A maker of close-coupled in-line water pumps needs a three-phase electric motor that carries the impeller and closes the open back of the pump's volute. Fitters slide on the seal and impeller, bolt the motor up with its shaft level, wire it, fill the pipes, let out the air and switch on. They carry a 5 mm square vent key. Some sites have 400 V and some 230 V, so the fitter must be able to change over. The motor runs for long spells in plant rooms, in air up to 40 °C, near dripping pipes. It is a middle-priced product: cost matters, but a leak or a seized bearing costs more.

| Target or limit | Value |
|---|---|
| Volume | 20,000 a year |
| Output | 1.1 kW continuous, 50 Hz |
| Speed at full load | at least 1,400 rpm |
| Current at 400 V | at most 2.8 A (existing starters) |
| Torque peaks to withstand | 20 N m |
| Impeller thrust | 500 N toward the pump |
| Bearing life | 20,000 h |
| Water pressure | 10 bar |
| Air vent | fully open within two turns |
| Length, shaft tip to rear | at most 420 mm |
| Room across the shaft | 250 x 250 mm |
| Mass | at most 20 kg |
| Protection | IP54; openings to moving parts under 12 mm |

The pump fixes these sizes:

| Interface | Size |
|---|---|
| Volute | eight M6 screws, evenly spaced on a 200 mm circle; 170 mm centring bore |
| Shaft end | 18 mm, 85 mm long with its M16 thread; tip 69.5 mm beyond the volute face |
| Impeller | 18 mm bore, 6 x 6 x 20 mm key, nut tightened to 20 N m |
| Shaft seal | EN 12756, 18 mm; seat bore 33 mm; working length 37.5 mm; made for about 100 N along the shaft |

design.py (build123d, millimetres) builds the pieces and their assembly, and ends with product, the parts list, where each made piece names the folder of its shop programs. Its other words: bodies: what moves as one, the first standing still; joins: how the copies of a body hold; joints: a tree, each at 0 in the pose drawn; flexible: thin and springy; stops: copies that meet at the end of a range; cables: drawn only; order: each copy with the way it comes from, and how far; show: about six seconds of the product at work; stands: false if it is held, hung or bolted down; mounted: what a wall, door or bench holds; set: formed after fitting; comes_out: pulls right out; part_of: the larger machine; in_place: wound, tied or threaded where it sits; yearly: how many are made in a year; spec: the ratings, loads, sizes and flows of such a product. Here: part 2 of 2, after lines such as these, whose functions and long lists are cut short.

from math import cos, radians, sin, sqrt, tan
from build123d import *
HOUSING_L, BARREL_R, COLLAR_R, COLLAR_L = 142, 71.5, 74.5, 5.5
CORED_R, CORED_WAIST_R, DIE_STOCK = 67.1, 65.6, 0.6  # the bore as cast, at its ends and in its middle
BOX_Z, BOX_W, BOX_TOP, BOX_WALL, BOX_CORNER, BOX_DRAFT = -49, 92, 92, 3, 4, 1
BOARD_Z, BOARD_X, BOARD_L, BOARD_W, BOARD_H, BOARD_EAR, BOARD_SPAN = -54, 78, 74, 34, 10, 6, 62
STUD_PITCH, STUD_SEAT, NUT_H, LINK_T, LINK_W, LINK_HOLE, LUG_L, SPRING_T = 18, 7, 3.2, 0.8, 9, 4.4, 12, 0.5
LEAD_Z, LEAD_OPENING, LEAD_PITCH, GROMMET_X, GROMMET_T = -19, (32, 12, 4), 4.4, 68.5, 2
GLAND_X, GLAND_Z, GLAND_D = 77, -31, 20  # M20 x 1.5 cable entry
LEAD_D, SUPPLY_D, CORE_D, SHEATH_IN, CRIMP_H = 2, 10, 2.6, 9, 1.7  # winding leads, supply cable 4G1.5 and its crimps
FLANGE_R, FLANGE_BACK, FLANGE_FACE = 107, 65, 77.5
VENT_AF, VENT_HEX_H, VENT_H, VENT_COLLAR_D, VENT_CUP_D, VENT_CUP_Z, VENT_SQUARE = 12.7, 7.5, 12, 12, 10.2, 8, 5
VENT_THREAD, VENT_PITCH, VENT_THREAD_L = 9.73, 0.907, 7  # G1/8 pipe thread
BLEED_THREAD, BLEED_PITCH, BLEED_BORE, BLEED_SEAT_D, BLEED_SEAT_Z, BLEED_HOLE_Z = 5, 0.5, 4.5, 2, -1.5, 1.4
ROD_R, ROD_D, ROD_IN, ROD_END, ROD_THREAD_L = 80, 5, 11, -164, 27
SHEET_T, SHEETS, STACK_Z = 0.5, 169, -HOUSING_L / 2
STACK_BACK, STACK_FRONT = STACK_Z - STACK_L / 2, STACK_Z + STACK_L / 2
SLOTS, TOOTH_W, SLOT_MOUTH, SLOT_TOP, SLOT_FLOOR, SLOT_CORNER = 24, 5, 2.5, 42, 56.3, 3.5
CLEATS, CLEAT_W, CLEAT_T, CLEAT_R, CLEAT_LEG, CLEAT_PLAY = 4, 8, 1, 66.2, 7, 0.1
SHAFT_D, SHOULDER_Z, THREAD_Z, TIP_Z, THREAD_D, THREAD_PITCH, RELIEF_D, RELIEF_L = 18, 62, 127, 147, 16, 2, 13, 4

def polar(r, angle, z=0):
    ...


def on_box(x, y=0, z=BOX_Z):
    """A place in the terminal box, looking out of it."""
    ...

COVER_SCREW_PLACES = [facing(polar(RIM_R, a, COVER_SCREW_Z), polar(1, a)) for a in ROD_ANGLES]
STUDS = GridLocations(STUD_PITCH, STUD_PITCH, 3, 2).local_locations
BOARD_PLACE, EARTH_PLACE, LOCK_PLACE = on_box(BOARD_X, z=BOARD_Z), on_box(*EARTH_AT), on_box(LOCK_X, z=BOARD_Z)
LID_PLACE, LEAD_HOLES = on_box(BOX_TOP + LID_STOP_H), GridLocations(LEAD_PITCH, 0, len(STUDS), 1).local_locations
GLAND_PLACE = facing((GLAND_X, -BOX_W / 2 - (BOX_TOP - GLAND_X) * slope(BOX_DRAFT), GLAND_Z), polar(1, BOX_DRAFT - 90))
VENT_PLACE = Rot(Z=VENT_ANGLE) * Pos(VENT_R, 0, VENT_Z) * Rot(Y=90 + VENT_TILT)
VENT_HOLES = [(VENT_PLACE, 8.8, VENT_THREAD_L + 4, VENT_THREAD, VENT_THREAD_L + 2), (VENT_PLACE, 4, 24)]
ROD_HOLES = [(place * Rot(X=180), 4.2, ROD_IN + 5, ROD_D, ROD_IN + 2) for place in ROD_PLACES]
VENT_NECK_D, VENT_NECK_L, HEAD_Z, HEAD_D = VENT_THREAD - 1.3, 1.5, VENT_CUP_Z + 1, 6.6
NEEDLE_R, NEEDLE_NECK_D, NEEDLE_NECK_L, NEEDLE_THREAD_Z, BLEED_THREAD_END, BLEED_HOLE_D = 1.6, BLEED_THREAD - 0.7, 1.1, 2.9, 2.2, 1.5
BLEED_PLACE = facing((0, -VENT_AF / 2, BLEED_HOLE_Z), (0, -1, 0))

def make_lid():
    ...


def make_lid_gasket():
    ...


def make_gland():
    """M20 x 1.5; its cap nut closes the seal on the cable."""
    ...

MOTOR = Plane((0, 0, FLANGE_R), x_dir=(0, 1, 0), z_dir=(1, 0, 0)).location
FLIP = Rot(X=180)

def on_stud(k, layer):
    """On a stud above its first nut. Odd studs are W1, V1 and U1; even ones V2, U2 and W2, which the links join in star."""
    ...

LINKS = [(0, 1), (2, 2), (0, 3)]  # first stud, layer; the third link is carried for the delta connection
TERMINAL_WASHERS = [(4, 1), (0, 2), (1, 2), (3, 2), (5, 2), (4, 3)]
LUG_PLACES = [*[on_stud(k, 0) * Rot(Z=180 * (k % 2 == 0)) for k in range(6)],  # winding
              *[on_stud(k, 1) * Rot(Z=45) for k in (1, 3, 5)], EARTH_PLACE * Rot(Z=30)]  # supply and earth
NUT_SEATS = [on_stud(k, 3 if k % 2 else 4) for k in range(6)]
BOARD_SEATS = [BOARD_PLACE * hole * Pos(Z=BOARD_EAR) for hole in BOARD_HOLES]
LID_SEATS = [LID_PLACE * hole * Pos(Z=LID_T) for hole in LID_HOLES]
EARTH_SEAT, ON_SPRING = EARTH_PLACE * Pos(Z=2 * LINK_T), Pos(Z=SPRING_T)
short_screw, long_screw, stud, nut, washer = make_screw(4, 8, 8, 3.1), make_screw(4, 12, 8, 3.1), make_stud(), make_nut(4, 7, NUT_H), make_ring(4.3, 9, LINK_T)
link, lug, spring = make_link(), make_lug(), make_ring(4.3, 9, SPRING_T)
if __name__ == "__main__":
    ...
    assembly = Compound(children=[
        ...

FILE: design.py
        *[MOTOR * seat * ON_SPRING * long_screw for seat in BOARD_SEATS],  # Board screw
        *[MOTOR * BOARD_PLACE * place * Pos(Z=STUD_SEAT) * FLIP * stud for place in STUDS],  # Terminal stud
        *[MOTOR * BOARD_PLACE * place * Pos(Z=BOARD_H) * nut for place in STUDS],  # Stud nut
        *[MOTOR * place * lug for place in LUG_PLACES],  # Cable lug

        *[MOTOR * on_stud(k, layer) * Pos(X=STUD_PITCH / 2) * link for k, layer in LINKS],  # Link
        *[MOTOR * on_stud(k, layer) * washer for k, layer in TERMINAL_WASHERS],  # Terminal washer
        *[MOTOR * seat * spring for seat in [*BOARD_SEATS, *NUT_SEATS, EARTH_SEAT, *LID_SEATS]],  # Spring washer
        *[MOTOR * seat * ON_SPRING * nut for seat in NUT_SEATS],  # Terminal nut
        MOTOR * EARTH_PLACE * Pos(Z=LINK_T) * washer,  # Earth washer-1
        MOTOR * EARTH_SEAT * ON_SPRING * short_screw,  # Earth screw-1
        MOTOR * GLAND_PLACE * make_gland(),  # Cable gland-1
        MOTOR * on_box(BOX_TOP) * make_lid_gasket(),  # Lid gasket-1
        MOTOR * LID_PLACE * make_lid(),  # Lid-1
        *[MOTOR * seat * ON_SPRING * long_screw for seat in LID_SEATS],  # Lid screw
    ])

GREEN = "#1b7562 paint"
FRONT, BACK, FAR = [1, 0, 0], [-1, 0, 0], [0, 1, 0]  # in the product's frame
INWARD, TO_GLAND = (-1, 0, 0), (0, -1, 0)  # in the terminal box


def spot(point):
    """A point of the motor in the product's frame."""
    return list((MOTOR * Pos(point)).position)


def way(direction):
    return list((MOTOR * Pos(direction)).position - MOTOR.position)


def out_of(place):
    return way((place * Pos(Z=1)).position - place.position)


def copies(name, count):
    return [f"{name}-{k + 1}" for k in range(count)]


def put(names, side=None, travel=30):
    return {"put": [names] if isinstance(names, str) else names} | ({"from": side, "travel": travel} if side else {})


def cable(d, colour, path):
    return {"d": d, "finish": colour, "through": [["frame", spot(point), way(direction)] for point, direction in path]}


def lug_end(k):
    """The mouth of a lug's barrel, and the way out of it."""
    barrel = Plane(LUG_PLACES[k] * Pos(0, LUG_L, CRIMP_H))
    return barrel.origin, barrel.y_dir


def lead(stud, angle, r, z, colour):
    """A lead from a lug, through the grommet and along the coil ends to its coil."""
    path, y, turn = [lug_end(stud)], LEAD_HOLES[stud].position.X, 1 if angle > 0 else -1
    if stud % 2 == 0:  # under the board, beside the set screw
        path += [((BARREL_R + 3.5, (-12, -8.5, 8.5)[stud // 2], along), (0, 0, 1)) for along in (path[0][0].Z, BOARD_Z + 10)]
        path += [((BARREL_R + 3.5, y, LEAD_Z - 8), (0, 0, 1))]
    path += [((x, y, LEAD_Z), INWARD) for x in (GROMMET_X + GROMMET_T, GROMMET_X)] + [((sqrt(CORED_WAIST_R**2 - y * y), y, LEAD_Z + 6), (0, 0, 1))]
    path += [(polar(59 + stud % 3, a, STACK_FRONT + 22.5), polar(turn, a + 90)) for a in range(20 * turn, angle - 10 * turn, 25 * turn)]
    path += [(polar(r, angle, STACK_FRONT + z), (0, 0, -1) if r > SLOT_FLOOR else polar(-1, angle))]
    return cable(LEAD_D, colour, path)


def supply_core(k, colour, *bends):
    """A core of the supply cable, from its lug to the end of the sheath."""
    return cable(CORE_D, colour, [lug_end(k), *bends, ((GLAND_PLACE * Pos(polar(0.75 * CORE_D, 90 * k, -SHEATH_IN))).position, TO_GLAND)])


STATOR_SHEETS, ROTOR_SHEETS = copies("Stator lamination", SHEETS), copies("Rotor lamination", SHEETS)
LINERS, WEDGES, PHASES = copies("Slot liner", SLOTS), copies("Slot wedge", SLOTS), copies("Phase winding", 3)
LUGS, WASHERS = copies("Cable lug", len(LUG_PLACES)), copies("Terminal washer", len(TERMINAL_WASHERS))
SPRINGS = copies("Spring washer", 13)
VENT_WAY = out_of(VENT_PLACE)

product = {
    "name": "Flange-mounted pump motor, frame 90S, 1.1 kW",
    "yearly": 20000,
    "pieces": {
        "Lantern": {"folder": "lantern", "material": "cast iron", "finish": GREEN, "threads": [
            {"male": False, "d": d, "pitch": pitch, "from": list(place.position), "to": list((place * Pos(Z=-depth)).position)}
            for (place, _, _, d, depth), pitch in [(VENT_HOLES[0], VENT_PITCH), *[(hole, 0.8) for hole in ROD_HOLES]]]},
        "Housing": {"folder": "housing", "material": "aluminium A380", "finish": GREEN},
        "Rear shield": {"folder": "rear_shield", "material": "aluminium A380", "finish": GREEN},
        "Fan cover": {"folder": "fan_cover", "material": "steel DC01", "finish": GREEN},

        "Tie rod": {"folder": "tie_rod", "material": "cold-heading steel C10C", "finish": GREEN, "threads": [
            {"male": True, "d": ROD_D, "pitch": 0.8, "from": [0, 0, z], "to": [0, 0, z + ROD_THREAD_L]} for z in (ROD_END, ROD_IN - ROD_THREAD_L)]},
        # The strip of both laminations is fully processed, with an insulating coat on each side
        "Stator lamination": {"folder": "stator_lamination", "material": "electrical steel M400-50A", "finish": "grey steel"},
        "Rotor lamination": {"folder": "rotor_lamination", "material": "electrical steel M400-50A", "finish": "grey steel"},
        "Cleat": {"folder": "cleat", "material": "galvanised steel DX51D", "finish": "zinc steel", "set": True},
        "Slot liner": {"folder": "slot_liner", "material": "PET", "finish": "white plastic", "flexible": True},
        "Slot wedge": {"folder": "slot_wedge", "material": "PET", "finish": "white plastic", "flexible": True},
        "Cage": {"folder": "cage", "material": "aluminium A380", "finish": "aluminium"},
        "Shaft": {"folder": "shaft", "material": "stainless steel 420", "finish": "stainless steel"},
        "Splash ring": {"folder": "splash_ring", "material": "rubber EPDM", "finish": "black rubber"},
        "Fan": {"folder": "fan", "material": "PP", "finish": "black plastic"},
        "Vent body": {"folder": "vent_body", "material": "brass C360", "finish": "nickel", "threads": [
            {"male": True, "d": VENT_THREAD, "pitch": VENT_PITCH, "from": [0, 0, -VENT_NECK_L], "to": [0, 0, -VENT_THREAD_L]},
            {"male": False, "d": BLEED_THREAD, "pitch": BLEED_PITCH, "from": [0, 0, VENT_CUP_Z], "to": [0, 0, BLEED_THREAD_END]}]},
        "Vent screw": {"folder": "vent_screw", "material": "brass C360", "finish": "nickel", "threads": [
            {"male": True, "d": BLEED_THREAD, "pitch": BLEED_PITCH, "from": [0, 0, HEAD_Z - NEEDLE_NECK_L], "to": [0, 0, NEEDLE_THREAD_Z]}]},
        "Rating plate": {"folder": "rating_plate", "material": "aluminium 1050-H14", "finish": "aluminium"},
        "Terminal board": {"folder": "terminal_board", "material": "bakelite", "finish": "#4a2a1a plastic"},
        "Link": {"folder": "link", "material": "brass C260", "finish": "brass"},
        "Lid gasket": {"folder": "lid_gasket", "material": "rubber EPDM", "finish": "black rubber"},
        "Lead grommet": {"folder": "lead_grommet", "material": "rubber EPDM", "finish": "black rubber"},
        "Lid": {"folder": "lid", "material": "aluminium A380", "finish": GREEN},
        "Phase winding": {"bought": "enamelled copper winding wire 0.71 mm, class F (4 coils of 88 turns, 230 V 2.8 A)", "material": "copper", "finish": "copper", "grams": 520},
        "Bearing inner ring": {"bought": "BEARING 6205-2Z C3", "material": "bearing steel 100Cr6", "finish": "steel"},
        "Bearing outer ring": {"bought": "BEARING 6205-2Z C3", "material": "bearing steel 100Cr6", "finish": "steel"},
        "Bore circlip": {"bought": "internal circlip DIN 472 52x2", "material": "spring steel", "finish": "blackened steel", "flexible": True},
        "Journal circlip": {"bought": "external circlip DIN 471 25x1.2", "material": "spring steel", "finish": "blackened steel", "flexible": True},
        "Fan circlip": {"bought": "external circlip DIN 471 20x1.2", "material": "spring steel", "finish": "blackened steel", "flexible": True},
        "Wave washer": {"bought": "wave spring washer 43x51x0.5 for bearing 6205, four waves, free height 3", "material": "spring steel", "finish": "blackened steel", "flexible": True},
        "Lip seal": {"bought": "radial shaft seal DIN 3760 A 24x40x7", "material": "rubber NBR", "finish": "black rubber"},
        "Cover screw": {"bought": "ISO7045 M4x8", "finish": GREEN},
        "Rod washer": {"bought": "ISO7089 M5"},
        "Rod nut": {"bought": "ISO7040 M5"},
        "Stator screw": {"bought": "ISO4026 M5x10"},
        "Spring washer": {"bought": "DIN137 M4"},
        "Plate rivet": {"bought": "round-head grooved drive rivet ISO 8746 2.5x6", "material": "brass", "finish": "brass"},
        "Board screw": {"bought": "ISO7045 M4x12"},
        "Terminal stud": {"bought": "ISO4017 M4x16", "finish": "brass"},
        "Stud nut": {"bought": "ISO4032 M4", "finish": "brass"},
        "Cable lug": {"bought": "crimp ring terminal DIN 46234 4-2.5", "material": "copper", "finish": "tin"},
        "Terminal washer": {"bought": "ISO7089 M4", "finish": "brass"},
        "Terminal nut": {"bought": "ISO4032 M4", "finish": "brass"},
        "Earth washer": {"bought": "ISO7089 M4"},
        "Earth screw": {"bought": "ISO7045 M4x8"},
        "Cable gland": {"bought": "cable gland M20x1.5 IP68 with sealing ring and strain relief, for 6 to 12 mm", "material": "PA6", "finish": "grey plastic",
                        "threads": [{"male": True, "d": GLAND_D, "pitch": 1.5, "from": [0, 0, 0], "to": [0, 0, -8]}]},
        "Lid screw": {"bought": "ISO7045 M4x12"},
    },
    "bodies": {
        "frame": ["Lantern-1"],
        "rotor": ["Shaft-1", *ROTOR_SHEETS, "Cage-1", *copies("Bearing inner ring", 2), "Journal circlip-1", "Fan circlip-1", "Splash ring-1", "Fan-1"],
        "vent screw": ["Vent screw-1"],
    },
    "joins": [
        *[[sheet, "Housing-1", "press"] for sheet in STATOR_SHEETS],
        *[[sheet, "Shaft-1", "press"] for sheet in ROTOR_SHEETS],
        *[["Cage-1", sheet, "overmould"] for sheet in ROTOR_SHEETS],
        *[[cleat, sheet, "stake"] for cleat in copies("Cleat", CLEATS) for sheet in (STATOR_SHEETS[0], STATOR_SHEETS[-1])],
        # The glue is the impregnating varnish, which bonds wire, wedges and liners to all the sheets
        *[[liner, STATOR_SHEETS[0], "glue"] for liner in LINERS],
        *[[film[(8 * k + slot) % SLOTS], PHASES[k], "glue"] for film in (LINERS, WEDGES) for k in range(3) for slot in (0, 1, 6, 7, 12, 13, 18, 19)],
        *[[ring, "Shaft-1", "press"] for ring in copies("Bearing inner ring", 2)],
        ["Lip seal-1", "Lantern-1", "press"], ["Lip seal-2", "Rear shield-1", "press"], ["Splash ring-1", "Shaft-1", "press"], ["Lead grommet-1", "Housing-1", "press"],
        *[[rivet, "Housing-1", "press"] for rivet in copies("Plate rivet", 2)],
        # Anaerobic compound seals the vent's pipe thread, and locks stator screw, tie rods and cover screws
        ["Vent body-1", "Lantern-1", "glue"], ["Stator screw-1", "Housing-1", "glue"],
        *[[rod, "Lantern-1", "glue"] for rod in copies("Tie rod", 4)], *[[screw, "Rear shield-1", "glue"] for screw in copies("Cover screw", 4)],
    ],
    "joints": [
        {"name": "rotor", "type": "hinge", "on": "frame", "moves": "rotor", "at": spot((0, 0, 0)), "axis": FRONT},
        {"name": "vent", "type": "screw", "on": "frame", "moves": "vent screw", "at": spot(VENT_PLACE.position), "axis": VENT_WAY, "pitch": BLEED_PITCH,
         "range": [0, 3780], "comes_out": True},
    ],
    "stops": [{"joint": "vent", "at": 0, "between": ["Vent screw-1", "Vent body-1"]}],
    "cables": [
        # V2, U2 and W2 go to the outer coil groups; W1, V1 and U1 to the inner ones
        lead(0, -45, 60, 20, "red plastic"), lead(2, -72, 60, 20, "yellow plastic"), lead(4, 72, 60, 20, "blue plastic"),
        lead(1, -35, 55.5, 22.5, "blue plastic"), lead(3, 135, 55.5, 22.5, "red plastic"), lead(5, 35, 55.5, 22.5, "yellow plastic"),
        # The fitter's cable, three lines and earth, from a starter with fuses and an overload relay set to 2.8 A
        cable(SUPPLY_D, "black rubber", [*[((GLAND_PLACE * Pos(Z=z)).position, TO_GLAND) for z in (-SHEATH_IN, 27)],
                                         *[((GLAND_X + x, SUPPLY_D / 2 - FLANGE_R, GLAND_Z), (1, 0, 0)) for x in (30, 50)]]),
        supply_core(6, "grey plastic", ((86, -32, -33), INWARD)),
        supply_core(7, "black plastic", ((99, -18, -30), TO_GLAND), ((86, -31, -30), INWARD)),
        supply_core(8, "brown plastic", ((99, 0, -28), TO_GLAND), ((99, -18, -27), TO_GLAND), ((86, -30, -27), INWARD)),
        supply_core(9, "green and yellow plastic", ((84, 8, -11), TO_GLAND), ((80, -22, -14), TO_GLAND)),
    ],
    "order": [
        {"group": "stator", "steps": [
            put(STATOR_SHEETS[0]), *[put(sheet, FRONT, 5) for sheet in STATOR_SHEETS[1:]],
            *[put(f"Cleat-{k + 1}", way(polar(1, (k + 0.5) * 360 / CLEATS)), 12) for k in range(CLEATS)],
            put(LINERS, FRONT, 95), *[{"put": [phase], "in_place": "wound"} for phase in PHASES], put(WEDGES, FRONT, 120)]},
        {"group": "rotor core", "steps": [put(ROTOR_SHEETS[0]), *[put(sheet, FRONT, 5) for sheet in ROTOR_SHEETS[1:]], put("Cage-1", FRONT, 120)]},
        # The bore circlip hangs loose on the shaft until its bearing is home, and is then set with bent pliers
        {"group": "rotor", "steps": [
            put("Shaft-1"), put("@rotor core", BACK, 200), put("Bore circlip-1", FRONT, 150),
            put(["Bearing inner ring-1", "Bearing outer ring-1"], FRONT, 150), put("Journal circlip-1", FRONT, 130),
            put(["Bearing inner ring-2", "Bearing outer ring-2"], BACK, 65)]},
        {"group": "wound housing", "steps": [put("Housing-1"), put("@stator", FRONT, 145), put("Stator screw-1", FAR), put("Lead grommet-1", FAR)]},
        {"group": "rear end", "steps": [put("Rear shield-1"), put("Lip seal-2", FRONT, 35), put("Wave washer-1", FRONT)]},
        {"group": "board", "steps": [put("Terminal board-1"), put(copies("Terminal stud", 6), [0, -1, 0]), put(copies("Stud nut", 6), FAR, 20)]},
        put("Lantern-1"), put("Lip seal-1", BACK, 40), put("Splash ring-1", [0, -1, 0], 100), put("@rotor", BACK, 155),
        put("@wound housing", BACK, 205), put("@rear end", BACK, 70),
        put(copies("Tie rod", 4), BACK, 180), put(copies("Rod washer", 4), BACK, 15), put(copies("Rod nut", 4), BACK, 15),
        put("Fan-1", BACK), put("Fan circlip-1", BACK, 15), put("Fan cover-1", BACK, 70),
        *[put(screw, out_of(place), 12) for screw, place in zip(copies("Cover screw", 4), COVER_SCREW_PLACES)],
        put("@board", FAR), put(SPRINGS[:2], FAR), put(copies("Board screw", 2), FAR), put(LUGS[:6], FAR), put("Cable gland-1", out_of(GLAND_PLACE), 15),
        put(["Link-1", WASHERS[0], *LUGS[6:]], FAR, 40), put(["Link-2", *WASHERS[1:5]], FAR), put(["Link-3", WASHERS[5]], FAR),
        put("Earth washer-1", FAR, 40), put(SPRINGS[2:9], FAR, 40), put(copies("Terminal nut", 6), FAR), put("Earth screw-1", FAR, 40),
        put("Lid gasket-1", FAR), put("Lid-1", FAR), put(SPRINGS[9:], FAR), put(copies("Lid screw", 4), FAR),
        put("Vent body-1", VENT_WAY, 15), put("Vent screw-1", VENT_WAY, 18),
        put("Rating plate-1", [0, 0, 1]), put(copies("Plate rivet", 2), [0, 0, 1], 10),
    ],
    "show": [{"move": {"vent": 540}, "seconds": 1}, {"move": {"vent": 0}, "seconds": 1}, {"move": {"rotor": 1440}, "seconds": 4, "steady": True}],
    "spec": {"volts": 400, "watts": 1100, "ip": 54, "grams": 18000, "mates": [["Shaft-1", "M16"], ["Lantern-1", "PCD 200"]],
             "loads": [{"joint": "rotor", "newton_metres": 7.5}, {"on": "Shaft-1", "newtons": 500, "way": FRONT, "at": spot((0, 0, THREAD_Z))}],
             "flows": [{"of": "water", "bar": 10, "in": spot((VENT_PLACE * Pos(Z=-12)).position), "out": spot((VENT_PLACE * BLEED_PLACE * Pos(Z=-1)).position),
                        "open": {"vent": 720}, "shut": {"vent": 0}, "bore": 1}]},
    "stands": False, "mounted": ["Lantern-1"], "part_of": "close-coupled in-line pump",
}
